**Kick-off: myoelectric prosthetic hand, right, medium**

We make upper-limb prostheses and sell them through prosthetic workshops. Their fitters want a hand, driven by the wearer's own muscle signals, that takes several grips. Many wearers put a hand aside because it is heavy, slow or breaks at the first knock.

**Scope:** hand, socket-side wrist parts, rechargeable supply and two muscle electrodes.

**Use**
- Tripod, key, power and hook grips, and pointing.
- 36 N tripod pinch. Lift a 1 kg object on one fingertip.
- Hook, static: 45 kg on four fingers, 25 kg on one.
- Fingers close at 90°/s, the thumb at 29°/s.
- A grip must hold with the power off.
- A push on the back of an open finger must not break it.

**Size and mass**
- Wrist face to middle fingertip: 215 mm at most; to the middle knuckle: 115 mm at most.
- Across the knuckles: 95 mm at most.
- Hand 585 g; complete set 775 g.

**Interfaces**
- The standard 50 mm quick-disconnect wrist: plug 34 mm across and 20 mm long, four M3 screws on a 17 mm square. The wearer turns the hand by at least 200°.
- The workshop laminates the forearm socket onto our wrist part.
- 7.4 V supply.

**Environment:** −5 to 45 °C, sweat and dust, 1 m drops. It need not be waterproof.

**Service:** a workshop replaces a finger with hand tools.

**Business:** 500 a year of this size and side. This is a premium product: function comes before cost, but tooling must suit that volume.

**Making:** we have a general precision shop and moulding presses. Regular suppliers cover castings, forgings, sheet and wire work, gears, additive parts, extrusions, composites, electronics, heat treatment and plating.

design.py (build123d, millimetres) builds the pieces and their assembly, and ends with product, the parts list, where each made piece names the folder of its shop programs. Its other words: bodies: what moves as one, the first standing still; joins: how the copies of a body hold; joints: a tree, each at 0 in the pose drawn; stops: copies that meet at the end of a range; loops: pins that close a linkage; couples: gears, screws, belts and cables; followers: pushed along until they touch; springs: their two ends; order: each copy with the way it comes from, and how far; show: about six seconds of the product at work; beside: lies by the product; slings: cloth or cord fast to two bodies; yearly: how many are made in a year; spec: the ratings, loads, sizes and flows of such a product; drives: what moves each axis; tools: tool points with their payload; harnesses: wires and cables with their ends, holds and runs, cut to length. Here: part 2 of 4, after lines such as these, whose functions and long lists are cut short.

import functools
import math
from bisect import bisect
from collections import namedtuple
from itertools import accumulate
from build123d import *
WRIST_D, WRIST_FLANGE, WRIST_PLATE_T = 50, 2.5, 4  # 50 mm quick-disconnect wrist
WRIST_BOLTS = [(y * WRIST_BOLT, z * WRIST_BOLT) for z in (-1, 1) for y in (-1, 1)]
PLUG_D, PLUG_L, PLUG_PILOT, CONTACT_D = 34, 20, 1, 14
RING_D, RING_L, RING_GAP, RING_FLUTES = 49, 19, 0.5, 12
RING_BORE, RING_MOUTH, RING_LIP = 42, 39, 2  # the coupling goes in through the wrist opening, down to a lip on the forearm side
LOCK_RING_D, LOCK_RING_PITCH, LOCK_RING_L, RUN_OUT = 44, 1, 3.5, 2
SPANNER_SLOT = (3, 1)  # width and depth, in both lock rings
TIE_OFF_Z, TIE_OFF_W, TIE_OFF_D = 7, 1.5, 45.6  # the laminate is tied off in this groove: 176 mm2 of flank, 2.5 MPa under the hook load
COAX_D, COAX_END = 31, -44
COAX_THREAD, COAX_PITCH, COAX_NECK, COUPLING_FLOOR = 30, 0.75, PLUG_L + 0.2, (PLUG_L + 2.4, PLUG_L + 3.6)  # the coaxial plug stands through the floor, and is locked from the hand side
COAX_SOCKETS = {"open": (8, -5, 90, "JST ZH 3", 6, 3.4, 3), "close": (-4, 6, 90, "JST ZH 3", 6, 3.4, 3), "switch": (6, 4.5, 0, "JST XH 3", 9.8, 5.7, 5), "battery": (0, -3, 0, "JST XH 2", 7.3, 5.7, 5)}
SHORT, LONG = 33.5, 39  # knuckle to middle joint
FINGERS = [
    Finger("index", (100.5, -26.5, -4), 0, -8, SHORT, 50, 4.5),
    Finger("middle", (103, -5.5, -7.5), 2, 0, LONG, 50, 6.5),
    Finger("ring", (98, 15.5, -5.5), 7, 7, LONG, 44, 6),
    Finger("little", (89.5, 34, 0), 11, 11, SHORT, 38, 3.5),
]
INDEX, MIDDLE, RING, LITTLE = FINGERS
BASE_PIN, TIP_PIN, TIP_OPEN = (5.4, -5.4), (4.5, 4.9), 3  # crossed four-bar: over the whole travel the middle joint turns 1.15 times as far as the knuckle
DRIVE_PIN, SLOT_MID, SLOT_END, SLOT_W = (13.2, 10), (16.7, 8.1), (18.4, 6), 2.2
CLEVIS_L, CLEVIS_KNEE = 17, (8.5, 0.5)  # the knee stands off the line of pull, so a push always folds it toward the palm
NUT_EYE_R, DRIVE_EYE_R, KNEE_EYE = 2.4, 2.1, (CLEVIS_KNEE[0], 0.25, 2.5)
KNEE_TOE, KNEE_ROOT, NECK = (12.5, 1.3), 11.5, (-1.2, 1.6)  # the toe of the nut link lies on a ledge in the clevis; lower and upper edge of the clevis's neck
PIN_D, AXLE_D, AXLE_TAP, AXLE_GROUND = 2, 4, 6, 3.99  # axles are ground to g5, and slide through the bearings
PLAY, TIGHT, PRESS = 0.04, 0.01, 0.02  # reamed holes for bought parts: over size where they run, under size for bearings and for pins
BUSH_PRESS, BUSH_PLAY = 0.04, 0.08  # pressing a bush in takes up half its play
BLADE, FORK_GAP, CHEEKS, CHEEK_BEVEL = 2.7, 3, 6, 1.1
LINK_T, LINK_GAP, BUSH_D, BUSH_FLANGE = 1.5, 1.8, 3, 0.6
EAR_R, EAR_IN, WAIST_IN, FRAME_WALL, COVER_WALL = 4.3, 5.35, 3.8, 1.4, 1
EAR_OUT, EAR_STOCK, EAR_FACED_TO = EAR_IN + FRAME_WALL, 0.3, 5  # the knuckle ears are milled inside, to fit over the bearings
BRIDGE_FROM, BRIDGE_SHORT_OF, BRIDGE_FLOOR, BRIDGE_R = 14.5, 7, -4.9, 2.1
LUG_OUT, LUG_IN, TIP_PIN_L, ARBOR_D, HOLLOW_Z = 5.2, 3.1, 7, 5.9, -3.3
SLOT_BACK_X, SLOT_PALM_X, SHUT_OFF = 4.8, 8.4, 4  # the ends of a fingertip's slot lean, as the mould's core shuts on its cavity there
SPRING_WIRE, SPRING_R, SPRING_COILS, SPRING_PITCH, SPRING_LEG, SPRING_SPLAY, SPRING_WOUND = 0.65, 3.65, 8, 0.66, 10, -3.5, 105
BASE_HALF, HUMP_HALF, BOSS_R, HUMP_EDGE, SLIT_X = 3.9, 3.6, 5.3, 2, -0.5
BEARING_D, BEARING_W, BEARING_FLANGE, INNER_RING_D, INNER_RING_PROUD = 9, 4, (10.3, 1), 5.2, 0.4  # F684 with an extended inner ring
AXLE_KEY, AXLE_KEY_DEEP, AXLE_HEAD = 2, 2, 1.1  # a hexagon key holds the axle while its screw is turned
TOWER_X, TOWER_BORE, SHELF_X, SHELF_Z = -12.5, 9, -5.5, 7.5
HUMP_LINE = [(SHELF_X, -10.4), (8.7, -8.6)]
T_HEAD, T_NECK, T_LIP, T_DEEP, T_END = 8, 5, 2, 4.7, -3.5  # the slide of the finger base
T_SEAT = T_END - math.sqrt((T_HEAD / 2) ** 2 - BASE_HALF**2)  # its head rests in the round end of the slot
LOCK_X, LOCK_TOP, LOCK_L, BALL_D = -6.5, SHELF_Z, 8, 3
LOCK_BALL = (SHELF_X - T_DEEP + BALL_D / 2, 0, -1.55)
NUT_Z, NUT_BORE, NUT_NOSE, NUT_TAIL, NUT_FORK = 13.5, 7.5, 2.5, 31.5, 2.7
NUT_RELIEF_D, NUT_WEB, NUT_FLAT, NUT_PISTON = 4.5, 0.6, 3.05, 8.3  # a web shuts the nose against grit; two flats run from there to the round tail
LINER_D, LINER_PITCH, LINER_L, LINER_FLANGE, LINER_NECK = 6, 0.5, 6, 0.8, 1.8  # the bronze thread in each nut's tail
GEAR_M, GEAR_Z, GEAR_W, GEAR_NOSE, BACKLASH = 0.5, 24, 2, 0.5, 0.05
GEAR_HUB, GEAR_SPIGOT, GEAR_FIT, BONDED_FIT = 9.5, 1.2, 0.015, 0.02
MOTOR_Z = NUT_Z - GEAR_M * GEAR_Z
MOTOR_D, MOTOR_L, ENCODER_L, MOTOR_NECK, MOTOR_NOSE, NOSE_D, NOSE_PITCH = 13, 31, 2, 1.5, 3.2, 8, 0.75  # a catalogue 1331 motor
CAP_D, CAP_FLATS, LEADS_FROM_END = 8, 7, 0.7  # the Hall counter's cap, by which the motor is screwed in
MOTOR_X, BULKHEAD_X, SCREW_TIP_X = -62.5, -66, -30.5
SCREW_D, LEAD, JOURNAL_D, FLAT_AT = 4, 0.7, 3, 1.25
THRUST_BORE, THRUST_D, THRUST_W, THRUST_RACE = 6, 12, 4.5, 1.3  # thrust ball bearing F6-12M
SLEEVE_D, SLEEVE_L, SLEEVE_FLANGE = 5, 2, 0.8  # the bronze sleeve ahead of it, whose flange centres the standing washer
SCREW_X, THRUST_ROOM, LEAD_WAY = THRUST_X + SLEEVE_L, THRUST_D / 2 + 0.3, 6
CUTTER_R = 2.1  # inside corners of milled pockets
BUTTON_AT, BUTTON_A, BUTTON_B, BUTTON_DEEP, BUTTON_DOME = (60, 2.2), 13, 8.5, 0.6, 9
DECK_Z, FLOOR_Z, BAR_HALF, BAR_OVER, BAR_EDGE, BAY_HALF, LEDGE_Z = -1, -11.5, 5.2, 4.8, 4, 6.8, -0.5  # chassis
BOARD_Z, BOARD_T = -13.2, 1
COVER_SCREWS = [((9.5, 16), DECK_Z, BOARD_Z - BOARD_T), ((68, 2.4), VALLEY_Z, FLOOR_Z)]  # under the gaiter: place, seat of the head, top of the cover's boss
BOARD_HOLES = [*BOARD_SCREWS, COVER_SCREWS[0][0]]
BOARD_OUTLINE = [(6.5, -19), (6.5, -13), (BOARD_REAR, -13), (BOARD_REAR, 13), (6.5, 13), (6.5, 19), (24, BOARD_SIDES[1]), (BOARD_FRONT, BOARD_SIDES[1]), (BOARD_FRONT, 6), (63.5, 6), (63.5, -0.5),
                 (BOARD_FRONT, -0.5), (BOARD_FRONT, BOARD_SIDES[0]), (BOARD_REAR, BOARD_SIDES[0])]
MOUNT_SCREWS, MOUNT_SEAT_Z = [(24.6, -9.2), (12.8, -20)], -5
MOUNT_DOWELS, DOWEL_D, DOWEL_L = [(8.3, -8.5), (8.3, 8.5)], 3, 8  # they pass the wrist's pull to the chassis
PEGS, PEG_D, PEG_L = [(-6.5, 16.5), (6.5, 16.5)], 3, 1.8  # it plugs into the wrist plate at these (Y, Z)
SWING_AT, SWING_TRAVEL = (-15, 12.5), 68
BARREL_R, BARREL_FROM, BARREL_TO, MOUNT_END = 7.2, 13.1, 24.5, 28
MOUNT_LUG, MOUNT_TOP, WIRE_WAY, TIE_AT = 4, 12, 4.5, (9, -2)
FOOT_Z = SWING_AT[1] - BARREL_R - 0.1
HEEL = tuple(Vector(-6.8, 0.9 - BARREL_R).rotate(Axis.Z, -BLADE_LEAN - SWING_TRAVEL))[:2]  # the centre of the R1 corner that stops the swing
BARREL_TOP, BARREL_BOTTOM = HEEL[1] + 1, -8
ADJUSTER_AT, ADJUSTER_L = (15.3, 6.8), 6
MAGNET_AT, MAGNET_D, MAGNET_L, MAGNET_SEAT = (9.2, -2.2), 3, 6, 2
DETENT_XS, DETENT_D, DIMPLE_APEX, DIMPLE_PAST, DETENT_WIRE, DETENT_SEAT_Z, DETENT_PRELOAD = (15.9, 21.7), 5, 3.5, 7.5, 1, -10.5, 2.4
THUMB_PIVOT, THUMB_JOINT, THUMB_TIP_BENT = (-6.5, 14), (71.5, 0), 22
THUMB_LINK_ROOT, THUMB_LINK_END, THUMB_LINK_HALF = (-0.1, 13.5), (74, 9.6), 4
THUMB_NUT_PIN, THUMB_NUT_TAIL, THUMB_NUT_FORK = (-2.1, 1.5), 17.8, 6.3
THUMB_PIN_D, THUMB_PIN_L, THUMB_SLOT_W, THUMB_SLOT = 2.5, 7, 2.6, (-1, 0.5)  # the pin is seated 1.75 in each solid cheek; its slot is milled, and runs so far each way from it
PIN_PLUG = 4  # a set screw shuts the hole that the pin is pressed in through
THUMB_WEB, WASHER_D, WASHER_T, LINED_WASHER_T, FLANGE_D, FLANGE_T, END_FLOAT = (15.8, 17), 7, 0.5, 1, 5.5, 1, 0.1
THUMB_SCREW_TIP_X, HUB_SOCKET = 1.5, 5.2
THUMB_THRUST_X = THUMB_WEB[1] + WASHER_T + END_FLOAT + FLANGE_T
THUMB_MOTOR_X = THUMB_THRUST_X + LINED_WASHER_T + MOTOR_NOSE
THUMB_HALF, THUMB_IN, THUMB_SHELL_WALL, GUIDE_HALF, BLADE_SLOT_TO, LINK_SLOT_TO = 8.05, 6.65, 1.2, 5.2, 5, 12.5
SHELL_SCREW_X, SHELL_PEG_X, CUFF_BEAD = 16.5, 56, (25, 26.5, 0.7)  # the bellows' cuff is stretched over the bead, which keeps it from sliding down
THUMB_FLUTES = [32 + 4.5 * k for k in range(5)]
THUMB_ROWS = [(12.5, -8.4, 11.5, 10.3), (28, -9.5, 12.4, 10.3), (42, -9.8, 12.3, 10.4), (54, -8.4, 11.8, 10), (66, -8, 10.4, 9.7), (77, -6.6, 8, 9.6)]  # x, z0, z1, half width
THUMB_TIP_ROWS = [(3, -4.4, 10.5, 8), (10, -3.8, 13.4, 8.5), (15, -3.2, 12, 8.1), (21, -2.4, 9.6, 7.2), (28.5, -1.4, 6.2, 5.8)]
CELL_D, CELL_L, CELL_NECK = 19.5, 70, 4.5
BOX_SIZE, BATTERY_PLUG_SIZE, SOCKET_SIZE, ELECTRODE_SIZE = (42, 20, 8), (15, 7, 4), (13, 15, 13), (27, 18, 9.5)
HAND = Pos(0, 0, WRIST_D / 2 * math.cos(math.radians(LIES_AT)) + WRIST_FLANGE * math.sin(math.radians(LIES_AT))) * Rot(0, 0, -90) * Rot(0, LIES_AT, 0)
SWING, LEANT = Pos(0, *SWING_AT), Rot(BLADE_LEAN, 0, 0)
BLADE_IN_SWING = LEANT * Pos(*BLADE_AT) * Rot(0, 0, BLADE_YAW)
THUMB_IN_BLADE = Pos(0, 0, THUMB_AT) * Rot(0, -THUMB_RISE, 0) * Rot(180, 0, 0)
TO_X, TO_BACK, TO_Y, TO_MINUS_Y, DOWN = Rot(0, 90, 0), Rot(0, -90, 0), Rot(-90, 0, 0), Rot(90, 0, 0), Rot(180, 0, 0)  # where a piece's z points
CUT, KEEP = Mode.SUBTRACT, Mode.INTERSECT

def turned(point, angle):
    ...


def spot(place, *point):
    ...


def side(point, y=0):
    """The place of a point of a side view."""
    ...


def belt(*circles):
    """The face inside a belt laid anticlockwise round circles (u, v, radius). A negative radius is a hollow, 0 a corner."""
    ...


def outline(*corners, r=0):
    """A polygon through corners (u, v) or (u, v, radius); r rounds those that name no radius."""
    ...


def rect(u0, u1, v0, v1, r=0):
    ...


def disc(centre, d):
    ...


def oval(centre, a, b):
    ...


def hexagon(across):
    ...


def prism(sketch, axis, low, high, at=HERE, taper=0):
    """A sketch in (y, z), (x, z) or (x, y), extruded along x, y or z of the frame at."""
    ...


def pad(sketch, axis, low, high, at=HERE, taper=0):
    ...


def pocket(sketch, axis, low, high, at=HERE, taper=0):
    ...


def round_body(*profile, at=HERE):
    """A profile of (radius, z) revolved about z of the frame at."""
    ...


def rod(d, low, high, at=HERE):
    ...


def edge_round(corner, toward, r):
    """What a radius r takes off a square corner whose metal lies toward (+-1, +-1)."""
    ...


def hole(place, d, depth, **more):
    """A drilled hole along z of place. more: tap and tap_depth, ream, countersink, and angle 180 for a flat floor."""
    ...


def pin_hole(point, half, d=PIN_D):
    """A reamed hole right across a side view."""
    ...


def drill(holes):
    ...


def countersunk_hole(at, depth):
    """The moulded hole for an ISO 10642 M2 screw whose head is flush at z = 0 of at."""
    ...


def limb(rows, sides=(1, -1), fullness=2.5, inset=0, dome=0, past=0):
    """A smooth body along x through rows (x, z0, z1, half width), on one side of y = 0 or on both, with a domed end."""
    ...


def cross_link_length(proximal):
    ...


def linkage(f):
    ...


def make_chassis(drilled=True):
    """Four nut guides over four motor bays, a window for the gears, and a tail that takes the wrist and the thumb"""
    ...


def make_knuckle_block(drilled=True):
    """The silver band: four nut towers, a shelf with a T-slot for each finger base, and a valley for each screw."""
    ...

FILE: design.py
def motor_nets(digit):
    """An actuator's pins: the motor, then the supply and signal of its Hall counter. A finger's 1.8 A and the thumb's 1.6 A go through two 1 A pins each way."""
    name = digit.upper()
    return [f"{name}_M1"] * 2 + [f"{name}_M2"] * 2 + ["+3V3", "GND", f"{name}_HALL"]


def make_control_board():
    """Its parts face the back cover"""
    with BuildPart() as board:
        pad(outline(*((x, -y) for x, y in BOARD_OUTLINE), r=1), "z", 0, BOARD_T)
        drill([hole(Pos(x, -y), 2.2, 2) for x, y in BOARD_HOLES])
    return board.part


# ======== Wrist (z points to the forearm)

WRIST_PLATE_RIM = [(20.5, -WRIST_PLATE_T), (22, -WRIST_FLANGE), (WRIST_D / 2 - 0.4, -WRIST_FLANGE), (WRIST_D / 2, 0.4 - WRIST_FLANGE), (WRIST_D / 2, -0.4), (WRIST_D / 2 - 0.4, 0)]
RING_RIM = [(RING_D / 2 - 0.5, 0), (RING_D / 2, 0.5), (RING_D / 2, TIE_OFF_Z), (RING_D / 2 - 0.5, TIE_OFF_Z + 0.5), (RING_D / 2 - 0.5, RING_L - 1.5), (RING_D / 2 - 2, RING_L)]
RING_SEAT = [(LOCK_RING_D / 2 + 0.2, 0), (LOCK_RING_D / 2 - 0.5, 0.7), (LOCK_RING_D / 2 - 0.5, LOCK_RING_L + RUN_OUT + 0.5), (RING_BORE / 2, LOCK_RING_L + RUN_OUT + 1), (RING_BORE / 2, RING_L - RING_LIP),
             (RING_MOUTH / 2, RING_L - RING_LIP)]
LOCK_RING_RIM = [(LOCK_RING_D / 2, 0), (LOCK_RING_D / 2, LOCK_RING_L - 0.6), (LOCK_RING_D / 2 - 0.6, LOCK_RING_L)]
WIRE_HOLE_D, FLUTE_D, FLUTE_AT, FLUTE_FROM = 10, 8, 27.2, 10


def wrist_bolt_holes():
    return [hole(Pos(x, y, -WRIST_PLATE_T), 3.4, WRIST_PLATE_T + 1) for x, y in WRIST_BOLTS]


def wrist_plate_holes():
    return wrist_bolt_holes() + [hole(Pos(z, y, -WRIST_PLATE_T), PEG_D, PEG_L) for y, z in PEGS]


def make_wrist_plate():
    with BuildPart() as plate:
        add(round_body((WIRE_HOLE_D / 2, -WRIST_PLATE_T), *WRIST_PLATE_RIM, (PLUG_D / 2, 0), (PLUG_D / 2, -PLUG_PILOT), (WIRE_HOLE_D / 2, -PLUG_PILOT)))
        drill(wrist_plate_holes())
    return plate.part


def make_socket_ring():
    """The ring that the forearm socket is laminated onto. Its groove takes the pull, its flutes the torque."""
    with BuildPart() as ring:
        add(round_body(*RING_RIM, (RING_MOUTH / 2, RING_L), *RING_SEAT[::-1]))
        add(rod(LOCK_RING_D, 0, LOCK_RING_L + 1), mode=CUT)
        add(tube(TIE_OFF_D, RING_D + 1, TIE_OFF_Z, TIE_OFF_Z + TIE_OFF_W), mode=CUT)
        with Locations((0, 0, FLUTE_FROM)), PolarLocations(FLUTE_AT, RING_FLUTES):
            Cylinder(FLUTE_D / 2, RING_L, align=(Align.CENTER, Align.CENTER, Align.MIN), mode=CUT)
    return ring.part


def lock_ring(rim, bore):
    """A threaded ring with two slots for a face spanner on the hand's side."""
    (width, depth), front, back = SPANNER_SLOT, rim[0][1], rim[-1][1]
    with BuildPart() as ring:
        add(round_body((bore / 2, front), *rim, (bore / 2, back)))
        pocket(rect(-30, 30, -width / 2, width / 2), "z", front, front + depth)
    return ring.part


def make_coupling_lock_ring():
    return lock_ring(LOCK_RING_RIM, RING_MOUTH)


# ======== Actuators (z points to the digit)

def nut_holes(pin):
    return [pin_hole((0, 0), NUT_BORE / 2, pin - PRESS)]


LINER_TAP, LINER_DRILL = LINER_L + 0.8, LINER_L + 1.6
LINER_RIM = [(3.5, 0), (3.5, LINER_FLANGE), (2.65, LINER_FLANGE), (2.65, LINER_NECK), (LINER_D / 2, LINER_NECK), (LINER_D / 2, LINER_L - 0.35), (2.65, LINER_L)]


def nut_rim(tail):
    r = (NUT_BORE - 0.08) / 2
    return [(r - 0.15, LINER_FLANGE - tail), (r, LINER_FLANGE + 0.3 - tail), (r, NUT_NOSE - 0.6), (r - 0.6, NUT_NOSE)]


def plunger_nut(tail, fork, pin, flats):
    """tail: to the back of its liner. The room for the screw ends behind the pin, so both cheeks are solid."""
    with BuildPart() as nut:
        add(round_body((0, LINER_FLANGE - tail), *nut_rim(tail), (0, NUT_NOSE)))
        drill([hole(Pos(0, 0, -tail), LINER_D - LINER_PITCH, LINER_DRILL, tap=LINER_D, tap_depth=LINER_TAP)])
        add(rod(NUT_RELIEF_D, -tail, -NUT_FORK - NUT_WEB), mode=CUT)
        pocket(rect(-5, 5, -FORK_GAP / 2, FORK_GAP / 2), "z", -fork, NUT_NOSE)
        for s in (1, -1) * flats:
            pocket(rect(s * NUT_FLAT, s * 8, NUT_PISTON - tail, 8, PIN_D / 2), "x", -5, 5)
        drill(nut_holes(pin))
    return nut.part


def make_nut_liner():
    with BuildPart() as liner:
        add(round_body((SCREW_D / 2, 0), *LINER_RIM, (SCREW_D / 2, LINER_L)))
    return liner.part


def make_plunger_nut():
    return plunger_nut(NUT_TAIL, NUT_FORK, PIN_D, True)


def make_thumb_nut():
    return plunger_nut(THUMB_NUT_TAIL, THUMB_NUT_FORK, THUMB_PIN_D, False)


COLLAR_L, RELIEF_L, STUD_D, STUD_PITCH, STUD_L = 0.8, 1.5, 2.5, 0.45, 3.6
SCREW_L, JOURNAL_L = SCREW_TIP_X - SCREW_X, SCREW_X - BULKHEAD_X + GEAR_NOSE + GEAR_W - 1.2
FLAT_L = 3.2  # it starts ahead of the gear, so that the gear's nut sets the end float
THUMB_SCREW_L, THUMB_JOURNAL_L = THUMB_THRUST_X - THUMB_SCREW_TIP_X, LINED_WASHER_T + HUB_SOCKET


def screw_rim(length, stud):
    """A finger's screw has a collar at one end of its journal and a stud at the other; the thumb's has a flange that is held both ways."""
    r, j = SCREW_D / 2, JOURNAL_D / 2
    c, t = (r, COLLAR_L) if stud else (FLANGE_D / 2, FLANGE_T)
    return [(c, 0), (c, t), (j, t), (j, t + RELIEF_L), (r, t + RELIEF_L), (r, length - 0.5), (r - 0.5, length)]


def journal_rim(length, stud):
    j, s = JOURNAL_D / 2, STUD_D / 2
    return [(s - 0.25, -length - STUD_L), (s, 0.25 - length - STUD_L)] * stud + [(s, -length), (j, j - s - length), (j, 0)]


def lead_screw(length, journal, stud):
    """z = 0 is the back of the collar. A flat on the journal takes the torque."""
    rim = journal_rim(journal, stud) + screw_rim(length, stud)
    with BuildPart() as screw:
        add(round_body((0, rim[0][1]), *rim, (0, length)))
        pocket(rect(FLAT_AT, 3, -3, 3), "z", -journal, (FLAT_L if stud else HUB_SOCKET) - journal)
    return screw.part


def make_lead_screw():
    return lead_screw(SCREW_L, JOURNAL_L, True)


def make_thumb_lead_screw():
    return lead_screw(THUMB_SCREW_L, THUMB_JOURNAL_L, False)


SLEEVE_RIM = [(THRUST_BORE / 2, -SLEEVE_FLANGE), (THRUST_BORE / 2, 0), ((SLEEVE_D + BUSH_PRESS) / 2, 0), ((SLEEVE_D + BUSH_PRESS) / 2, SLEEVE_L - 0.3), (SLEEVE_D / 2 - 0.15, SLEEVE_L)]


def bush(rim, shaft):
    with BuildPart() as piece:
        add(round_body(((shaft + BUSH_PLAY) / 2, rim[0][1]), *rim, ((shaft + BUSH_PLAY) / 2, rim[-1][1])))
    return piece.part


def make_screw_bush():
    return bush(SLEEVE_RIM, JOURNAL_D)


def flatted(more=0):
    """The section of a journal with its flat."""
    return (disc((0, 0), JOURNAL_D + 2 * more) - rect(FLAT_AT + more, 3, -3, 3)).face()


PINION_HUB = [(GEAR_HUB / 2, -GEAR_NOSE), (GEAR_HUB / 2, 0)]
SPUR_HUB = [*PINION_HUB, (THRUST_BORE / 2 - 0.02, 0), (THRUST_BORE / 2 - 0.02, GEAR_SPIGOT - 0.3), (THRUST_BORE / 2 - 0.3, GEAR_SPIGOT)]  # its spigot carries the bearing's running washer


def gear(fit, hub):
    pitch_r = GEAR_M * GEAR_Z / 2
    base_r, root_r, tip_r = pitch_r * math.cos(math.radians(20)), pitch_r - 1.25 * GEAR_M, pitch_r + GEAR_M
    involute = lambda r: math.degrees(math.tan(math.acos(base_r / r)) - math.acos(base_r / r))
    half = lambda r: 90 / GEAR_Z - math.degrees(BACKLASH / 2 / pitch_r) + involute(pitch_r) - involute(max(r, base_r))
    edges = []
    for k in range(GEAR_Z):
        on = lambda r, flank, tooth=k: turned((r, 0), 360 * tooth / GEAR_Z + flank * half(r))
        edges += [Edge.make_line(on(root_r, -1), on(base_r, -1)), Edge.make_three_point_arc(on(base_r, -1), on(pitch_r, -1), on(tip_r, -1)), Edge.make_line(on(tip_r, -1), on(tip_r, 1)),
                  Edge.make_three_point_arc(on(tip_r, 1), on(pitch_r, 1), on(base_r, 1)), Edge.make_line(on(base_r, 1), on(root_r, 1)), Edge.make_line(on(root_r, 1), on(root_r, -1, k + 1))]
    with BuildPart() as gear:
        pad(Face(Wire(edges)), "z", -GEAR_NOSE - GEAR_W, -GEAR_NOSE)
        add(round_body((0, -GEAR_NOSE), *hub, (0, hub[-1][1])))
        pocket(flatted(fit), "z", -5, 5)
    return gear.part


def make_spur_gear():
    return gear(GEAR_FIT, SPUR_HUB)


def make_motor_pinion():
    return gear(BONDED_FIT, PINION_HUB)


# ======== Fingers

def finger_base_holes():
    return [pin_hole((0, 0), BASE_HALF, BEARING_D - TIGHT), pin_hole(BASE_PIN, HUMP_HALF, PIN_D - PRESS),
            hole(Pos(SHELF_X - T_DEEP, 0, LOCK_BALL[2]) * TO_X, BALL_D + 0.1, 3.6), hole(Pos(LOCK_X, 0, SHELF_Z) * DOWN, 2.5, 10.5, tap=3, tap_depth=LOCK_L + 0.8)]


def make_finger_base(drilled=True):
    (x0, z0), (x1, z1) = HUMP_LINE
    heel, neck = SHELF_X - T_DEEP + 0.15, SHELF_X - T_LIP - 0.06
    with BuildPart() as base:
        pad(outline((x0, z0), (x1, z1, 3), (x1, -3, 3), (3.6, 4.4, 5), (-3.2, SHELF_Z, 2), (heel, SHELF_Z), (heel, T_SEAT), (x0, T_SEAT)), "y", -BASE_HALF, BASE_HALF)
        pocket(disc(((neck + SHELF_X) / 2, T_SEAT), SHELF_X - neck), "y", -6, 6)
        for s in (1, -1):
            pocket(rect(neck, SHELF_X, -12, 12), "y", s * (T_NECK / 2 - 0.05), s * 6)
            pocket(outline((-6, -BOSS_R), (BOSS_R, -BOSS_R, BOSS_R), (BOSS_R, 9), (15, 9), (15, -15), (-6, -15)), "y", s * HUMP_HALF, s * 6)
            pocket(edge_round((s * HUMP_HALF, 0), (-s, 1), HUMP_EDGE), "x", -1, 16, side((x0, z0)) * Rot(0, -math.degrees(math.atan2(z1 - z0, x1 - x0)), 0))
        pocket(rect(SLIT_X, 12, -15, 12), "y", -LINK_GAP / 2, LINK_GAP / 2)
        drill(finger_base_holes() * drilled)
    return base.part


def proximal_plan(length, out):
    """Seen from the back: wide at both pairs of ears, waisted between. out: how far outside the frame's inner faces."""
    half = [(-7, EAR_IN + out), (7, EAR_IN + out, 12), (13, WAIST_IN + out, 12), (length - 14.5, WAIST_IN + out, 14), (length - 7, EAR_IN + out, 14), (length + 7, EAR_IN + out)]
    return outline(*half, *((p[0], -p[1], *p[2:]) for p in half[::-1]))


def proximal_trough(length, out, taper=0):
    """The plan as a body with a rounded back."""
    top = 14 if not taper else 13
    trough = prism(proximal_plan(length, out + (top - BRIDGE_FLOOR - BRIDGE_R) * math.tan(math.radians(taper))), "z", top, BRIDGE_FLOOR - out, taper=taper)
    return trough.fillet(BRIDGE_R + out, [e for e in trough.edges().group_by(Axis.Z)[0] if abs(e.center().Y) > 1])


def proximal_profile(length, less=0):
    """Seen from the side: two ears, the lobe with the drive slot, and the bridge across the back."""
    end, hollow = length - BRIDGE_SHORT_OF, 8 if length == SHORT else 18
    return belt((0, 0, EAR_R), (BRIDGE_FROM - 2, -6.3, -2), (BRIDGE_FROM + 0.5, -9, 0), (end - 0.5, -9, 0), (end + 2, -6.3, -2), (length, 0, EAR_R), (length - 2.5, hollow + 4.6 - less, -hollow),
                (14.6, 0.4, 11.7 - less), (*DRIVE_PIN, 2.4 - less), (7, 7.5 - less, -3))


def drive_slot(more=0):
    with BuildSketch() as slot:
        SlotArc(Edge.make_three_point_arc((DRIVE_PIN[0] + 0.08, DRIVE_PIN[1]), SLOT_MID, SLOT_END), SLOT_W + more)
    return slot.face()


def proximal_holes(length):
    return [pin_hole((x, 0), EAR_OUT, AXLE_D + PLAY) for x in (0, length)]


def between_ears(length):
    ends = ((-7, BRIDGE_FROM - 2), (length - BRIDGE_SHORT_OF + 2, length + 7))
    return [prism((proximal_plan(length, 0) & rect(x0, x1, -10, 10)).face(), "z", -10, BRIDGE_FLOOR + BRIDGE_R) for x0, x1 in ends]


def ear_stock():
    return [prism(rect(-8, EAR_FACED_TO, s * (EAR_IN - EAR_STOCK), s * 8), "z", -11, 50) for s in (1, -1)]


def ear_lead_in():
    """A bevel inside each knuckle ear, which leads it over its bearing."""
    half = [(EAR_IN - 0.5, 2.3), (EAR_IN + 0.7, 5), (EAR_IN + 0.7, 44)]
    return prism(outline(*half, *((-y, z) for y, z in half[::-1])), "x", -3, 3)


def proximal_frame(length, machined=True):
    with BuildPart() as frame:
        add(proximal_trough(length, FRAME_WALL))
        add(prism(proximal_profile(length), "y", -10, 10), mode=KEEP)
        for room in (proximal_trough(length, 0), *between_ears(length)):
            add(room if machined else room - ear_stock(), mode=CUT)
        add(ear_lead_in(), mode=CUT)
        pocket(drive_slot(), "y", -10, 10)
        drill(proximal_holes(length) * machined)
    return frame.part


def cover_windows(length):
    return [disc((0, 0), 5.2), disc((length, 0), 5.2), drive_slot()]


def proximal_cover(length):
    with BuildPart() as cover:
        add(proximal_trough(length, FRAME_WALL + COVER_WALL, 0.6))
        add(prism(proximal_profile(length, 0.2), "y", -10, 10), mode=KEEP)
        add(proximal_trough(length, FRAME_WALL + 0.03, 0.6), mode=CUT)
        for window in cover_windows(length):
            pocket(window, "y", -10, 10)
    return cover.part


def make_short_proximal_frame():
    return proximal_frame(SHORT)


def make_long_proximal_frame():
    return proximal_frame(LONG)


def make_short_proximal_cover():
    return proximal_cover(SHORT)


def make_long_proximal_cover():
    return proximal_cover(LONG)


def cross_link_blank(proximal):
    """It dips to clear the knuckle bearings and the sliding clevis, and arches over the return spring before its far eye. The arch is deep enough to outlast the clevis."""
    n = cross_link_length(proximal)
    return belt((0, 0, 2.4), (7.5, -9.45, -8), (n - 15.5, 10, 12), (n - 5.75, -3.5, -4.2), (n, 0, 2.5), (n - 5.8, -3.3, 8), (n - 18.5, 11.2, -10), (4.5, 5, -4))


def cross_link_holes(proximal):
    return [hole(Pos(x, 0, LINK_T) * DOWN, round(d - 0.2, 1), 3, ream=d) for x, d in ((0, PIN_D + PLAY), (cross_link_length(proximal), BUSH_D))]


def cross_link(proximal):
    with BuildPart() as link:
        pad(cross_link_blank(proximal), "z", 0, LINK_T)
        drill(cross_link_holes(proximal))
    return link.part


def make_short_cross_link():
    return cross_link(SHORT)


def make_long_cross_link():
    return cross_link(LONG)


BUSH_RIM = [(2.1, -BUSH_FLANGE), (2.1, 0), ((BUSH_D + BUSH_PRESS) / 2, 0), ((BUSH_D + BUSH_PRESS) / 2, LINK_T - 0.2), (BUSH_D / 2 - 0.1, LINK_T)]


def make_link_bush():
    return bush(BUSH_RIM, PIN_D)


def nut_link_holes():
    return [pin_hole((0, 0), BLADE / 2, PIN_D + PLAY), pin_hole(CLEVIS_KNEE, BLADE / 2, PIN_D + PLAY)]


def make_nut_link(drilled=True):
    (x, z, r), (toe, sole) = KNEE_EYE, KNEE_TOE
    with BuildPart() as link:
        pad(belt((0, 0, NUT_EYE_R), (x / 2, -4.55, -3), KNEE_EYE, (x / 2, 4.65, -3)), "y", -BLADE / 2, BLADE / 2)
        pad(outline((x, sole), (toe, sole), (toe, sole + 0.9, 0.5), (x, z + r - 0.05)), "y", -BLADE / 2, BLADE / 2)
        drill(nut_link_holes() * drilled)
    return link.part


def clevis_link_holes():
    return [pin_hole(point, CHEEKS / 2, PIN_D - PRESS) for point in (CLEVIS_KNEE, (CLEVIS_L, 0))]


def clevis_gap():
    """Its root has the ledge for the nut link's toe, and slopes away below to let the knee fold."""
    toe, sole = KNEE_TOE
    return prism(outline((-10, -3), (KNEE_ROOT + 1.7, -3), (KNEE_ROOT, -0.4), (KNEE_ROOT, sole), (toe + 0.4, sole), (toe + 0.4, 3), (-10, 3)), "y", -FORK_GAP / 2, FORK_GAP / 2)


def make_clevis_link(drilled=True):
    """Its neck lies off the line of pull, toward the palm: under overload it yields before the eyes, and the link is replaced."""
    (low, high), cheek, flat = NECK, belt(KNEE_EYE, (12.4, 0.25, 1.7)), CHEEKS / 2 - CHEEK_BEVEL
    with BuildPart() as link:
        pad(rect(CLEVIS_KNEE[0], CLEVIS_L, low, high), "y", -BLADE / 2, BLADE / 2)
        pad(cheek, "y", -flat, flat)
        for s in (1, -1):
            pad(cheek, "y", s * flat, s * CHEEKS / 2, taper=38)
        pad(disc((CLEVIS_L, 0), 2 * DRIVE_EYE_R), "y", -CHEEKS / 2, CHEEKS / 2)
        add(clevis_gap(), mode=CUT)
        drill(clevis_link_holes() * drilled)
    return link.part


def fingertip_rows(length):
    """x, z0, z1, half width. The last third is bent toward the palm by about 20 degrees."""
    return [(4, -5, 3.4, 6.3), (9, -5.5, 4.2, 6.5), (length / 2 - 5, -5.7, 6.6, 6.6), (length - 19, -5.3, 6.6, 6.5), (length - 15.5, -2.6, 8.6, 6.3), (length - 8, 0, 10.5, 6.1), (length, 2.2, 11, 5.2)]


def fingertip_screws(length):
    return [(length - 5.5, 4.7), (length - 19.5, -1.5)]


def pad_seat(length):
    return outline((length + 2, 9.6), (length - 20, 3, 5), (length - 24, 14), (length + 2, 14))


def fingertip_rooms(length, s):
    """The slot for the cross link and the spring, the pocket for the spring's leg, and the two hollows behind it."""
    floor = -SPRING_R - SPRING_WIRE / 2
    slot = outline((-6, -7), (SLOT_BACK_X, -7), (SLOT_BACK_X, 0), (SLOT_PALM_X, 0), (SLOT_PALM_X, 10), (-6, 10))
    return [prism(slot, "y", 0, s * LUG_IN, taper=SHUT_OFF), prism(rect(0, SPRING_LEG + 1, floor, 1), "y", 0, s * LUG_IN),
            prism(outline((9.4, HOLLOW_Z), (length - 23, HOLLOW_Z), (length - 23, 4), (9.4, 2), r=1.5), "y", 0, s * 4, taper=2),
            prism(belt((length - 15, 1.6, 1.7), (length - 9.6, 3.3, 1.4), (length - 16, 8.2, -5), (length - 20.4, 2.2, 1)), "y", 0, s * 4, taper=2)]


def fingertip_half(length, s):
    """s = 1: the half toward the little finger, which takes the screw heads."""
    with BuildPart() as half:
        add(limb(fingertip_rows(length), (s,), dome=6))
        pocket(outline((0, -8), (5, -8), (5, 0, 8), (8.6, 9), (0, 9)), "y", s * LUG_OUT, s * 9)
        pad(belt((0, 0, EAR_R), (6, -0.4, 2.8)), "y", s * LUG_IN, s * LUG_OUT)
        pad(belt((0.4, 0.6, 3.2), (6.5, 1.4, 2), (*TIP_PIN, 3)), "y", s * LUG_IN, s * (TIP_PIN_L / 2 + 1.2))
        add(fingertip_rooms(length, s), mode=CUT)
        pad(disc(TIP_PIN, 5), "y", s * (LINK_T / 2 + 0.15 + BUSH_FLANGE * (s > 0)), s * LUG_IN)
        pad(disc((0, 0), ARBOR_D), "y", s * 0.2, s * LUG_IN)  # centres the return spring
        add(Solid.extrude(Pos(0.02, -s, 0.02) * Plane.XZ.location * pad_seat(length), Vector(-0.2, 10 * s, -0.2)), mode=CUT)
        pocket(disc((0, 0), AXLE_D + 0.15), "y", 0, s * 6)
        pocket(disc(TIP_PIN, PIN_D), "y", 0, s * (TIP_PIN_L / 2 + 0.1))
        pocket(disc(TIP_PIN, 1.4), "y", 0, s * 6)
        for centre in fingertip_screws(length):
            if s > 0:
                add(round_body((0, 0), (0.8, 0), (0.8, 2), (1.42, 2), (1.52, 8), (0, 8), at=side(centre) * TO_Y), mode=CUT)
            else:
                add(round_body((0, 0), (0.56, 0), (0.52, 3.5), (0, 3.5), at=side(centre) * TO_MINUS_Y), mode=CUT)
    return half.part


def make_long_fingertip_outer_half():
    return fingertip_half(INDEX.tip, 1)


def make_long_fingertip_inner_half():
    return fingertip_half(INDEX.tip, -1)


def make_ring_fingertip_outer_half():
    return fingertip_half(RING.tip, 1)


def make_ring_fingertip_inner_half():
    return fingertip_half(RING.tip, -1)


def make_little_fingertip_outer_half():
    return fingertip_half(LITTLE.tip, 1)


def make_little_fingertip_inner_half():
    return fingertip_half(LITTLE.tip, -1)

def make_finger_pad():
    """x = 0 is the end of the finger."""
    with BuildPart() as finger_pad:
        add(limb([(x - INDEX.tip, z0, z1 + 0.3, half) for x, z0, z1, half in fingertip_rows(INDEX.tip)[1:]], dome=6))
        add(prism(pad_seat(0), "y", -10, 10), mode=KEEP)
    return finger_pad.part


def make_return_spring():
    """A torsion spring round the middle axle. One leg lies in the fingertip, the other on the frame's bridge"""
    half, r = SPRING_COILS * SPRING_PITCH / 2, SPRING_WIRE / 2
    with BuildPart() as spring:
        add(round_body(*((SPRING_R + a * r, b * (half + r), 0.15) for a, b in ((-1, -1), (1, -1), (1, 1), (-1, 1)))))
        for s, turn, splay in ((1, TO_Y, 0), (-1, TO_MINUS_Y, SPRING_SPLAY)):
            add(rod(SPRING_WIRE - 0.02, 0, SPRING_LEG, Rot(0, 0, splay) * Pos(SPRING_R, 0, s * half) * turn))
    return spring.part


def axle_rim(length):
    return [(1.6, -AXLE_HEAD), (2.4, -0.5), (2.4, 0), (AXLE_GROUND / 2, 0), (AXLE_GROUND / 2, length - 0.3), (AXLE_D / 2 - 0.25, length)]


def axle(length):
    """An axle with a hexagon socket in its head, tapped M2.5 for the screw that keeps it in."""
    with BuildPart() as piece:
        add(round_body((0, -AXLE_HEAD), *axle_rim(length), (0, length)))
        drill([hole(Pos(0, 0, -AXLE_HEAD), AXLE_KEY, AXLE_KEY_DEEP + 1)])
        pocket(hexagon(AXLE_KEY + PLAY), "z", -AXLE_HEAD, AXLE_KEY_DEEP - AXLE_HEAD)
        drill([hole(Pos(0, 0, length) * DOWN, 2.05, AXLE_TAP + 1.5, tap=2.5, tap_depth=AXLE_TAP, countersink=2.6)])
    return piece.part


def make_finger_axle():
    return axle(2 * EAR_OUT)


def make_thumb_axle():
    return axle(2 * THUMB_HALF)


# ======== Thumb

def thumb_mount_holes():
    holes = [hole(Pos(MOUNT_END, *SWING_AT) * TO_BACK, 3.8, 20, ream=AXLE_D - PRESS), hole(Pos(*TIE_AT, WIRE_WAY), 3.1, 8.5)]
    holes += [hole(Pos(x, SWING_AT[0], DECK_Z), DETENT_D + 0.1, FOOT_Z - DECK_Z + 0.5) for x in DETENT_XS]
    holes += [hole(Pos(*at, DECK_Z), DOWEL_D - 0.2, DOWEL_L / 2 + 1, ream=DOWEL_D + PLAY) for at in MOUNT_DOWELS]
    holes += [hole(Pos(WRIST_PLATE_T, y, z) * TO_X, 2.5, 10, tap=3, tap_depth=7) for y, z in WRIST_BOLTS[2:]]
    return holes + [hole(Pos(x, y, DECK_Z), 2.05, FOOT_Z - DECK_Z + 0.2, tap=2.5, tap_depth=4.8) for x, y in MOUNT_SCREWS]


def make_thumb_mount(drilled=True):
    """The upper half of the wrist bulkhead, with the two lugs of the thumb's swing shaft"""
    y, z = SWING_AT
    with BuildPart() as mount:
        pad(outline((WRIST_PLATE_T, -12.5), (9, -12.5, CUTTER_R), (9, y - 8, 2), (MOUNT_END, y - 8, 1), (MOUNT_END, -5, 1), (12.5, -5, CUTTER_R), (12.5, 12.5, 1), (WRIST_PLATE_T, 12.5)), "z", DECK_Z, z + MOUNT_LUG)
        pocket(rect(-5, 35, y + MOUNT_LUG, 20), "z", MOUNT_TOP, 20)
        pocket(rect(-5, 9, -20, 20), "z", MOUNT_TOP, 20)
        pocket(rect(BARREL_FROM - 0.1, BARREL_TO + 0.1, -30, 20), "z", FOOT_Z, 20)
        pocket(rect(-5, 35, -30, y - MOUNT_LUG), "z", FOOT_Z, 20)
        pocket(rect(BARREL_FROM, 35, y + MOUNT_LUG, 20), "z", FOOT_Z, 20)
        pocket(rect(-5, 20, -4, 4), "z", DECK_Z, WIRE_WAY)
        drill(thumb_mount_holes() * drilled)
    return mount.part


SWING_IN_BLADE = BLADE_IN_SWING.inverse()


def thumb_bracket_holes():
    in_thumb = lambda point, half, d: hole(THUMB_IN_BLADE * side(point, half) * TO_MINUS_Y, round(d - 0.2, 1), 2 * half + 1, ream=d)
    mouth = BARREL_R + 0.6
    holes = [hole(SWING_IN_BLADE * Pos(BARREL_FROM, 0, 0) * TO_X, 3.8, 12.5, ream=AXLE_D + PLAY), in_thumb(THUMB_PIVOT, THUMB_LINK_HALF + 0.1, AXLE_D + PLAY), in_thumb(THUMB_LINK_ROOT, BLADE / 2, PIN_D + PLAY)]
    holes += [hole(SWING_IN_BLADE * Rot(-swung, 0, 0) * Pos(x, 0, -mouth), 1.6, 2.7, countersink=2 * (mouth - DIMPLE_APEX)) for x in DETENT_XS for swung in (-DIMPLE_PAST, SWING_TRAVEL + DIMPLE_PAST)]
    return holes + [hole(SWING_IN_BLADE * Pos(*ADJUSTER_AT, -mouth), 2.05, 21, tap=2.5, tap_depth=ADJUSTER_L + 2),
                    hole(SWING_IN_BLADE * Pos(BARREL_TO, *MAGNET_AT) * TO_BACK, MAGNET_D + 0.1, MAGNET_SEAT)]


def in_blade(point):
    return spot(THUMB_IN_BLADE, point[0], 0, point[1])[::2]


def along_slot(more):
    return in_blade([p + (n - p) * (1 + more / math.dist(THUMB_PIVOT, THUMB_NUT_PIN)) for p, n in zip(THUMB_PIVOT, THUMB_NUT_PIN)])


def make_thumb_bracket(machined=True):
    """In the blade frame: the swing barrel with its stop heel and adjuster, and the blade that the thumb's axle, link and nut work on"""
    barrel = SWING_IN_BLADE * LEANT
    with BuildPart() as bracket:
        pad(belt((0, 0, BARREL_R), (6.4, BARREL_BOTTOM + 1, 1), (9, BARREL_BOTTOM + 1, 1), (11.9, HEEL[1], 1), (*HEEL, 1)), "x", 0, 40, barrel)
        add(prism(rect(-9.9, 5.2, -20, 20), "z", -10, 10), mode=KEEP)  # as cast, its ends draw with the blade
        pad(belt((-5.5, 6, 0), (2, 6, 0), (*in_blade(THUMB_PIVOT), 3.7)), "y", -THUMB_LINK_HALF - 0.1, THUMB_LINK_HALF + 0.1)
        pad(belt((*in_blade(THUMB_PIVOT), 3.5), (*in_blade(THUMB_LINK_ROOT), 2.6), (*in_blade((1.2, 9)), -1.5), (*along_slot(0), 3.1)), "y", -BLADE / 2, BLADE / 2)
        if machined:
            pocket(belt(*((*along_slot(end), THUMB_SLOT_W / 2) for end in THUMB_SLOT)), "y", -2, 2)
        for face, out in ((BARREL_FROM, -5), (BARREL_TO, 5)) * machined:
            pocket(rect(-15, 20, -10, BARREL_TOP + 0.3), "x", face, face + out, barrel)
        drill(thumb_bracket_holes() * machined)
    return bracket.part


def thumb_frame_holes():
    z, (web_from, web_to) = THUMB_NUT_PIN[1], THUMB_WEB
    root, seat = Pos(THUMB_PIVOT[0] - 4, 0, z) * TO_X, Pos(THUMB_MOTOR_X, 0, z) * TO_BACK
    holes = [hole(side(THUMB_NUT_PIN, THUMB_HALF) * TO_MINUS_Y, 3.3, THUMB_HALF, tap=PIN_PLUG, tap_depth=6.5), hole(side(THUMB_NUT_PIN, -THUMB_HALF) * TO_Y, 1.6, THUMB_HALF)]
    holes += [pin_hole(point, THUMB_HALF, AXLE_D + PLAY) for point in (THUMB_PIVOT, THUMB_JOINT)]
    for s, turn in ((1, TO_MINUS_Y), (-1, TO_Y)):
        holes += [hole(Pos(SHELL_SCREW_X, s * THUMB_HALF, z) * turn, 1.6, 4.4, tap=2, tap_depth=3.6), hole(Pos(SHELL_PEG_X, s * THUMB_HALF, z) * turn, 1.6, 2.5)]
    holes += [hole(root, 7.3, web_from - root.position.X, ream=NUT_BORE, angle=180), hole(seat, WASHER_D + 0.1, THUMB_MOTOR_X - web_to, angle=180), hole(seat, NUT_RELIEF_D, THUMB_MOTOR_X - web_from + 1)]
    return holes + [hole(seat, NOSE_D - NOSE_PITCH, MOTOR_NOSE + 1.3, tap=NOSE_D, pitch=NOSE_PITCH, tap_depth=MOTOR_NOSE + 0.1)]


def make_thumb_frame(drilled=True):
    """A nut guide with two ears for the root axle, a seat for the screw's washers and the motor's nose, and two rails that pass the motor to the tip joint."""
    (x, z), axis, corner = THUMB_PIVOT, THUMB_NUT_PIN[1], GUIDE_HALF - 1
    with BuildPart() as frame:
        pad(belt((x + 1, axis - corner, 1), (THUMB_MOTOR_X + 1, axis - corner, 1), (THUMB_MOTOR_X + 7, axis - 9, -6), (63.5, axis - 9, -6),
                 (*THUMB_JOINT, 4), (67.5, axis - 3, 6), (THUMB_MOTOR_X + 7, axis + 9, -6), (THUMB_MOTOR_X + 1, axis + corner, 1),
                 (x + 8.5, axis + GUIDE_HALF + 4.2, -4.2), (x, z, 4)), "y", -THUMB_HALF, THUMB_HALF)
        pocket(rect(THUMB_MOTOR_X, 90, -THUMB_IN, THUMB_IN, 1.55), "z", -10, 20)
        pocket(rect(-15, LINK_SLOT_TO, -THUMB_LINK_HALF - 0.2, THUMB_LINK_HALF + 0.2), "z", axis + GUIDE_HALF, 20)
        pocket(rect(-15, BLADE_SLOT_TO, -1.6, 1.6, 1.55), "z", -10, 20)
        drill(thumb_frame_holes() * drilled)
    return frame.part


THUMB_LINK_FORKS = (THUMB_LINK_ROOT[0] + 4, THUMB_LINK_END[0] - 5)


def thumb_link_holes():
    return [pin_hole(point, THUMB_LINK_HALF, PIN_D - PRESS) for point in (THUMB_LINK_ROOT, THUMB_LINK_END)]


def make_thumb_link(drilled=True):
    (x0, z0), (x1, z1) = THUMB_LINK_ROOT, THUMB_LINK_END
    with BuildPart() as link:
        pad(belt((x0, z0, 2.4), (x0 + 5, z0 - 7.2, -6), (x1 - 8, 4.4, -5), (x1, z1, 3.2), (x0 + 7, z0 + 9.2, -8)), "y", -THUMB_LINK_HALF, THUMB_LINK_HALF)
        pocket(rect(-5, THUMB_LINK_FORKS[0], 0, 20), "y", -FORK_GAP / 2, FORK_GAP / 2)
        pocket(rect(THUMB_LINK_FORKS[1], 90, 0, 20), "y", -FORK_GAP / 2, FORK_GAP / 2)
        drill(thumb_link_holes() * drilled)
    return link.part


@functools.cache
def thumb_skin(s, inset=0):
    return limb(THUMB_ROWS, (s,), 2.7, inset, past=bool(inset))


def shell_rooms(s):
    """The window for the link, and the seat of the frame's ear."""
    return [prism(rect(10, 80, 6, 16), "y", 0, s * (THUMB_LINK_HALF + 0.3)), prism(belt((60, THUMB_NUT_PIN[1], 3.2), (*THUMB_JOINT, 4.4)), "y", 0, s * (THUMB_HALF + 0.05))]


def shell_end():
    """What the shell leaves open round the tip joint: a scallop on the palm side, an ear, and the hole for the axle's head."""
    x, z = THUMB_JOINT
    return [belt((x - 8, 20, 0), (x - 1.5, 9.4, 4.6), (x, z, -4.7), (x - 2.5, -10, 0), (90, -10, 0), (90, 20, 0)), disc(THUMB_JOINT, 5.2)]


def shell_screw(s):
    return Pos(SHELL_SCREW_X, s * (THUMB_ROWS[0][3] - 0.2), THUMB_NUT_PIN[1]) * (TO_Y if s > 0 else TO_MINUS_Y)


def thumb_shell(s):
    z, inside = THUMB_NUT_PIN[1], THUMB_HALF + 1.2
    with BuildPart() as shell:
        add(thumb_skin(s))
        add([prism(belt((x, -12, 0.9), (x + 2, -1.5, 0.9)), "y", s * 3, s * 12) - thumb_skin(s, 0.3) for x in THUMB_FLUTES], mode=CUT)  # grip flutes on the back
        add(thumb_skin(s, -CUFF_BEAD[2]) & prism(rect(*CUFF_BEAD[:2], -20, 20), "y", 0, s * 15))
        pad(belt((62, z, 4.4), (*THUMB_JOINT, 5.6)), "y", s * 3, s * inside)
        add(thumb_skin(s, THUMB_SHELL_WALL), mode=CUT)
        pad(belt((63, z, 4), (*THUMB_JOINT, 5.2)), "y", s * THUMB_HALF, s * (inside - 0.2))
        add(shell_rooms(s) + [prism(sketch, "y", -12, 12) for sketch in shell_end()], mode=CUT)
        pad(disc((SHELL_SCREW_X, z), 6), "y", s * THUMB_HALF, s * (inside + 0.3))
        pad(disc((SHELL_PEG_X, z), 1.5), "y", s * (THUMB_IN + 0.2), s * inside)
        add(countersunk_hole(shell_screw(s), 3), mode=CUT)
    return shell.part


def make_thumb_outer_shell():
    return thumb_shell(1)


def make_thumb_inner_shell():
    return thumb_shell(-1)


THUMB_TIP_PIN = turned([a - b for a, b in zip(THUMB_LINK_END, THUMB_JOINT)], -THUMB_TIP_BENT)


def thumb_pad_seat():
    return outline((11, 18), (12.5, 6, 6), (21.5, 1.5, 4), (22.5, -8), (35, -8), (35, 18))


def thumb_tip_holes():
    return [pin_hole((0, 0), THUMB_IN - 0.15, AXLE_D + PLAY), pin_hole(THUMB_TIP_PIN, BLADE / 2, PIN_D + PLAY)]


def make_thumb_tip(drilled=True):
    with BuildPart() as tip:
        add(limb(THUMB_TIP_ROWS, dome=7))
        pocket(thumb_pad_seat(), "y", -10, 10)
        pocket(belt((-5, 4.5, 0), (*THUMB_TIP_PIN, 3.6), (8, 18, 0), (-5, 18, 0)), "y", -10, 10)
        for s in (1, -1):
            pocket(disc((0, 0), 10.2), "y", s * (THUMB_IN - 0.15), s * 10)
        pad(belt((0, 0, 3.9), (5, 1, 2)), "y", 0.15 - THUMB_IN, THUMB_IN - 0.15)
        pad(belt((0.5, 0.5, 3), (9.5, 2.5, 1), (9.5, 7, 1.5), (*THUMB_TIP_PIN, 2.6)), "y", -BLADE / 2, BLADE / 2)
        drill(thumb_tip_holes() * drilled)
    return tip.part


def make_thumb_pad():
    with BuildPart() as thumb_pad:
        add(limb(THUMB_TIP_ROWS, dome=7))
        add(prism(thumb_pad_seat(), "y", -10, 10), mode=KEEP)
    return thumb_pad.part


# ======== Bought parts

def screw(head, d, length, key):
    """head: its profile above the shank. key: the hexagon socket's size and depth."""
    top = head[-1][1]
    with BuildPart() as part:
        add(round_body((0, -length), (0.38 * d, -length), (d / 2, 0.12 * d - length), *head, (0, top)))
        pocket(hexagon(key[0]), "z", top - key[1], top)
    return part.part


def cap_screw(d, length):
    r = d / 2 + {2: 0.9, 2.5: 1, 3: 1.25}[d]
    return screw([(d / 2, 0), (r, 0), (r, 0.9 * d), (r - 0.08 * d, d)], d, length, (d - 0.5, 0.55 * d))


def countersunk_screw(length):
    return screw([(1, -1.24), (2.24, 0)], 2, length, (1.3, 0.85))


def set_screw(d, length):
    return screw([(d / 2, 0)], d, length, (d / 2, 1.8))


def dowel(d, length):
    return round_body((0, 0), (0.4 * d, 0), (d / 2, d / 10), (d / 2, length - d / 10), (0.4 * d, length), (0, length))


def tube(bore, d, low, high):
    return round_body((bore / 2, low), (d / 2, low), (d / 2, high), (bore / 2, high))


def flanged_ring():
    bore, r, (flange_d, flange_w) = INNER_RING_D / 2 + 0.02, BEARING_D / 2, BEARING_FLANGE
    return round_body((bore, 0), (flange_d / 2, 0), (flange_d / 2, flange_w), (r, flange_w), (r, BEARING_W), (bore, BEARING_W))


def tapping_screw():
    with BuildPart() as part:
        add(round_body((0, -5), (0.15, -5), (0.7, -3.9), (0.7, 0), (1.35, 0), (1.35, 0.67), (0.95, 1.16), (0, 1.16)))
        for turn in (0, 90):
            pocket(rect(-0.7, 0.7, -0.17, 0.17), "z", 0.55, 2, Rot(0, 0, turn))
    return part.part


def gearmotor(gearhead, output_d, output_deep):
    """Threaded nose, planetary gearhead, coreless motor and Hall counter; z = 0 is its mounting face. Wherever the thread stops, the leads run round the counter's narrow cap to their way."""
    r, end, bore, neck = MOTOR_D / 2, gearhead + MOTOR_L + ENCODER_L, output_d / 2 + 0.02, NOSE_D / 2 + 0.6
    seam, can_end = [(r, gearhead - 0.2), (r - 0.2, gearhead), (r, gearhead + 0.2)], gearhead + MOTOR_L
    with BuildPart() as part:
        add(round_body((bore, -MOTOR_NOSE), (NOSE_D / 2, -MOTOR_NOSE), (NOSE_D / 2, 0), (neck, 0), (neck, MOTOR_NECK), (r - 0.3, MOTOR_NECK), (r, MOTOR_NECK + 0.3), *seam,
                       (r, can_end - 0.5), (r - 0.5, can_end), (CAP_D / 2, can_end), (CAP_D / 2, end), (0, end), (0, output_deep + 0.05), (bore, output_deep + 0.05)))
        for s in (1, -1):
            pocket(rect(-r, r, s * CAP_FLATS / 2, s * r), "z", can_end, end)  # flats for a forked key
    return part.part


def motor_shaft():
    with BuildPart() as part:
        add(rod(JOURNAL_D, BULKHEAD_X - MOTOR_X, 5))
        pad(flatted(), "z", BULKHEAD_X - MOTOR_X - GEAR_NOSE - GEAR_W, BULKHEAD_X - MOTOR_X)
    return part.part


def motor_hub():
    """The screw's flat slides in it, so it takes torque only."""
    mouth = 0.3 - MOTOR_NOSE
    with BuildPart() as part:
        add(rod(5, mouth, 3))
        pocket(flatted(GEAR_FIT), "z", mouth, mouth + HUB_SOCKET)
    return part.part


def wrist_plug():
    """Hand side of the quick-disconnect wrist: a ring of detent teeth and a row of locking balls."""
    r = PLUG_D / 2 - 0.02
    with BuildPart() as part:
        add(round_body((CONTACT_D / 2, -PLUG_PILOT), (r, -PLUG_PILOT), (r, PLUG_L - 1), (r - 1, PLUG_L), (15, PLUG_L), (15, 3), (CONTACT_D / 2, 3)))
        with Locations((0, 0, 14)), PolarLocations(r - 0.4, 12):
            Sphere(1.5, rotation=(0, 0, 180))
        with Locations((0, 0, PLUG_L)), PolarLocations(r - 1, 24):
            Box(4, 1.6, 2.4, mode=CUT)
        drill(wrist_bolt_holes() + [hole(Pos(x, y), 3.4, 3.2, angle=180) for x, y in WRIST_BOLTS])
    return part.part


def wrist_coupling():
    """Socket side of the wrist, clamped between the ring's lip and the lock ring."""
    r, out, neck, (floor, end) = PLUG_D / 2 + 0.02, RING_BORE / 2 + 0.045, RING_MOUTH / 2 - 0.1, COUPLING_FLOOR
    front, back = RING_GAP + LOCK_RING_L, RING_GAP + RING_L - RING_LIP
    return round_body((r, RING_GAP), (neck, RING_GAP), (neck, front), (out, front), (out, back - 0.4), (out - 0.4, back), (neck, back), (neck, end - 0.5), (neck - 0.5, end), (COAX_D / 2, end),
                      (COAX_D / 2, floor), (r, floor), (r, 15.5), (r + 1.2, 15.5), (r + 1.2, 12.5), (r, 12.5))


def contact_socket():
    bush = [(4.2, -PLUG_PILOT), (4.2, 0.1 - WRIST_PLATE_T), (WIRE_HOLE_D / 2 - 0.05, 0.1 - WRIST_PLATE_T), (WIRE_HOLE_D / 2 - 0.05, -PLUG_PILOT)]
    return round_body((0, -PLUG_PILOT), *bush, (CONTACT_D / 2 + PRESS, -PLUG_PILOT), (CONTACT_D / 2 + PRESS, 16), (4.02, 16), (4.02, 3), (0, 3))


def coax_socket(name):
    y, z, turn = COAX_SOCKETS[name][:3]
    return Pos(COAX_END, y, z) * Rot(turn, 0, 0)


def coaxial_plug():
    r, neck, (floor, shoulder) = COAX_D / 2, COAX_THREAD / 2, COUPLING_FLOOR
    cap_seam = [(r - deep, -COAX_END - 4 + z) for deep, z in ((0, -0.3), (0.3, 0), (0, 0.3))]
    with BuildPart() as part:
        add(round_body((0, 3.1), (4, 3.1), (4, COAX_NECK), (neck, COAX_NECK), (neck, floor + 0.4), (r - 0.03, floor + 0.4), (r - 0.03, shoulder), (r + 2, shoulder),
                       (r + 2, -COAX_END - 9), (r, -COAX_END - 8), *cap_seam, (r, -COAX_END - 1.5), (r - 1.5, -COAX_END), (0, -COAX_END)))
        for name, (*_, length, width, depth) in COAX_SOCKETS.items():
            pocket(rect(-length / 2 - 0.1, length / 2 + 0.1, -width / 2 - 0.1, width / 2 + 0.1), "x", 0, depth + 0.1, TO_X * coax_socket(name))
    return part.part


def membrane_button():
    """An embossed oval key. Its dome gives 1 mm, and its stem stands 0.3 over the switch on the board."""
    with BuildPart() as part:
        pad(oval((0, 0), BUTTON_A, BUTTON_B), "z", 0, BUTTON_DEEP - 0.05)
        add(tube(BUTTON_DOME - 0.4, BUTTON_DOME + 0.4, 0.35, 1), mode=CUT)
        for k in range(8):
            pocket(rect(BUTTON_DOME / 2, BUTTON_A + 1, -0.25, 0.25), "z", 0.35, 1, Rot(0, 0, 45 * k))
        add(rod(2, -4.25, 0))
    return part.part


def rounded_box(size, r):
    with BuildPart() as part:
        Box(*size)
        fillet(part.edges(), r)
    return part.part


def cell():
    half = [(CELL_D / 2, CELL_L / 2 - 1, 1.5), (7.6, CELL_L / 2 + 0.8, 1), (7.6, CELL_L / 2 + CELL_NECK, 1.5), (0, CELL_L / 2 + CELL_NECK)]
    return round_body(*half, *((p[0], -p[1], *p[2:]) for p in half[::-1]))


def charging_jack():
    """The round mouth of the charging socket and its two fixing screws."""
    with BuildPart() as part:
        pad(rect(-5.5, 5.5, -7, 7, 1), "z", 0, 0.6)
        add(round_body((0, 0), (3.6, 0), (3.6, 6), (1.8, 6), (1.8, 1), (0, 1)))
        for s in (1, -1):
            add(round_body((0, 0), (0.9, 0), (0.9, 6), (1.9, 7), (0, 7), at=Pos(-3.5 * s, 5.4 * s)))
    return part.part


def electrode_holder():
    a, b, _ = (size / 2 for size in ELECTRODE_SIZE)
    with BuildPart() as part:
        add(Solid.make_loft([Pos(0, 0, z) * oval((0, 0), u, v).outer_wire() for z, u, v in ((0, 31, 23.5), (1, 30.5, 23), (3.4, 23, 17), (6, 19.5, 14))], ruled=True))
        pocket(rect(-a, a, -b, b, 1.5), "z", 1, 7)
    return part.part


# ======== Where things stand

POSE = {f: linkage(f) for f in FINGERS}
WRIST, BRACKET = HAND * TO_BACK, HAND * SWING
THUMB = BRACKET * BLADE_IN_SWING * THUMB_IN_BLADE
THUMB_AXIS = THUMB * Pos(0, 0, THUMB_NUT_PIN[1])
DETENTS = [HAND * Pos(x, SWING_AT[0], 0) for x in DETENT_XS]
DETENT_BALL_Z = SWING_AT[1] - (DIMPLE_APEX / math.sqrt(2) + DETENT_D / 2) / math.cos(math.radians(45 + DIMPLE_PAST))
DETENT_L = round(DETENT_BALL_Z - math.sqrt(DETENT_WIRE * (DETENT_D - DETENT_WIRE)) - DETENT_SEAT_Z, 2)  # the ball sits in the end coil
REED = HAND * Pos(21.5, -5 + 1.3, FOOT_Z - 1.6)
ACROSS = Rot(90, 0, 0)  # a flat piece's z across the finger
BOARD = HAND * Pos(0, 0, BOARD_Z) * DOWN


def on_screw(f, x):
    return POSE[f].base * Pos(x, 0, NUT_Z) * TO_X


def on_motor(f, x):
    return POSE[f].base * Pos(x, 0, MOTOR_Z) * TO_X * Rot(0, 0, 180 / GEAR_Z)


def pivots(f):
    return POSE[f].proximal, POSE[f].proximal * Pos(f.proximal, 0, 0)


def spring_seat(f):
    return POSE[f].tip * Rot(0, (f.bent - LITTLE.bent) / 2, 0) * Plane((0, 0, 0), x_dir=(0, 0, -1), z_dir=(0, -1, 0)).location


def make_detent_spring():
    with BuildPart() as spring:
        add(tube(DETENT_D - 2 * DETENT_WIRE, DETENT_D, 0, DETENT_L))
    return spring.part


if __name__ == "__main__":
    piece = functools.cache(lambda make, *sizes: make(*sizes))
    axle_screw = screw([(1.25, 0), (2.35, 0), (2.35, 0.2), (1.9, 0.85), (0.95, 1.4)], 2.5, 5, (1.5, 0.85))
    thumb_pivots = [THUMB * side(point) for point in (THUMB_PIVOT, THUMB_JOINT)]
    (rear_at, rear_seat, _), (front_at, front_seat, _) = COVER_SCREWS
    thrust_seats = [on_screw(f, BULKHEAD_X) for f in FINGERS]
    bearing_faces = [POSE[f].base * turn * Pos(0, 0, -BASE_HALF - BEARING_FLANGE[1]) for f in FINGERS for turn in (TO_Y, TO_MINUS_Y)]
    nut_tails = [*(POSE[f].nut * TO_X * Pos(0, 0, -NUT_TAIL) for f in FINGERS), THUMB * side(THUMB_NUT_PIN) * TO_BACK * Pos(0, 0, -THUMB_NUT_TAIL)]
    gear_nut = prism((hexagon(5) - disc((0, 0), STUD_D)).face(), "z", 0, 2)
    assembly = Compound(children=[
        HAND * make_chassis(),  # Chassis-1
        HAND * make_knuckle_block(),  # Knuckle block-1
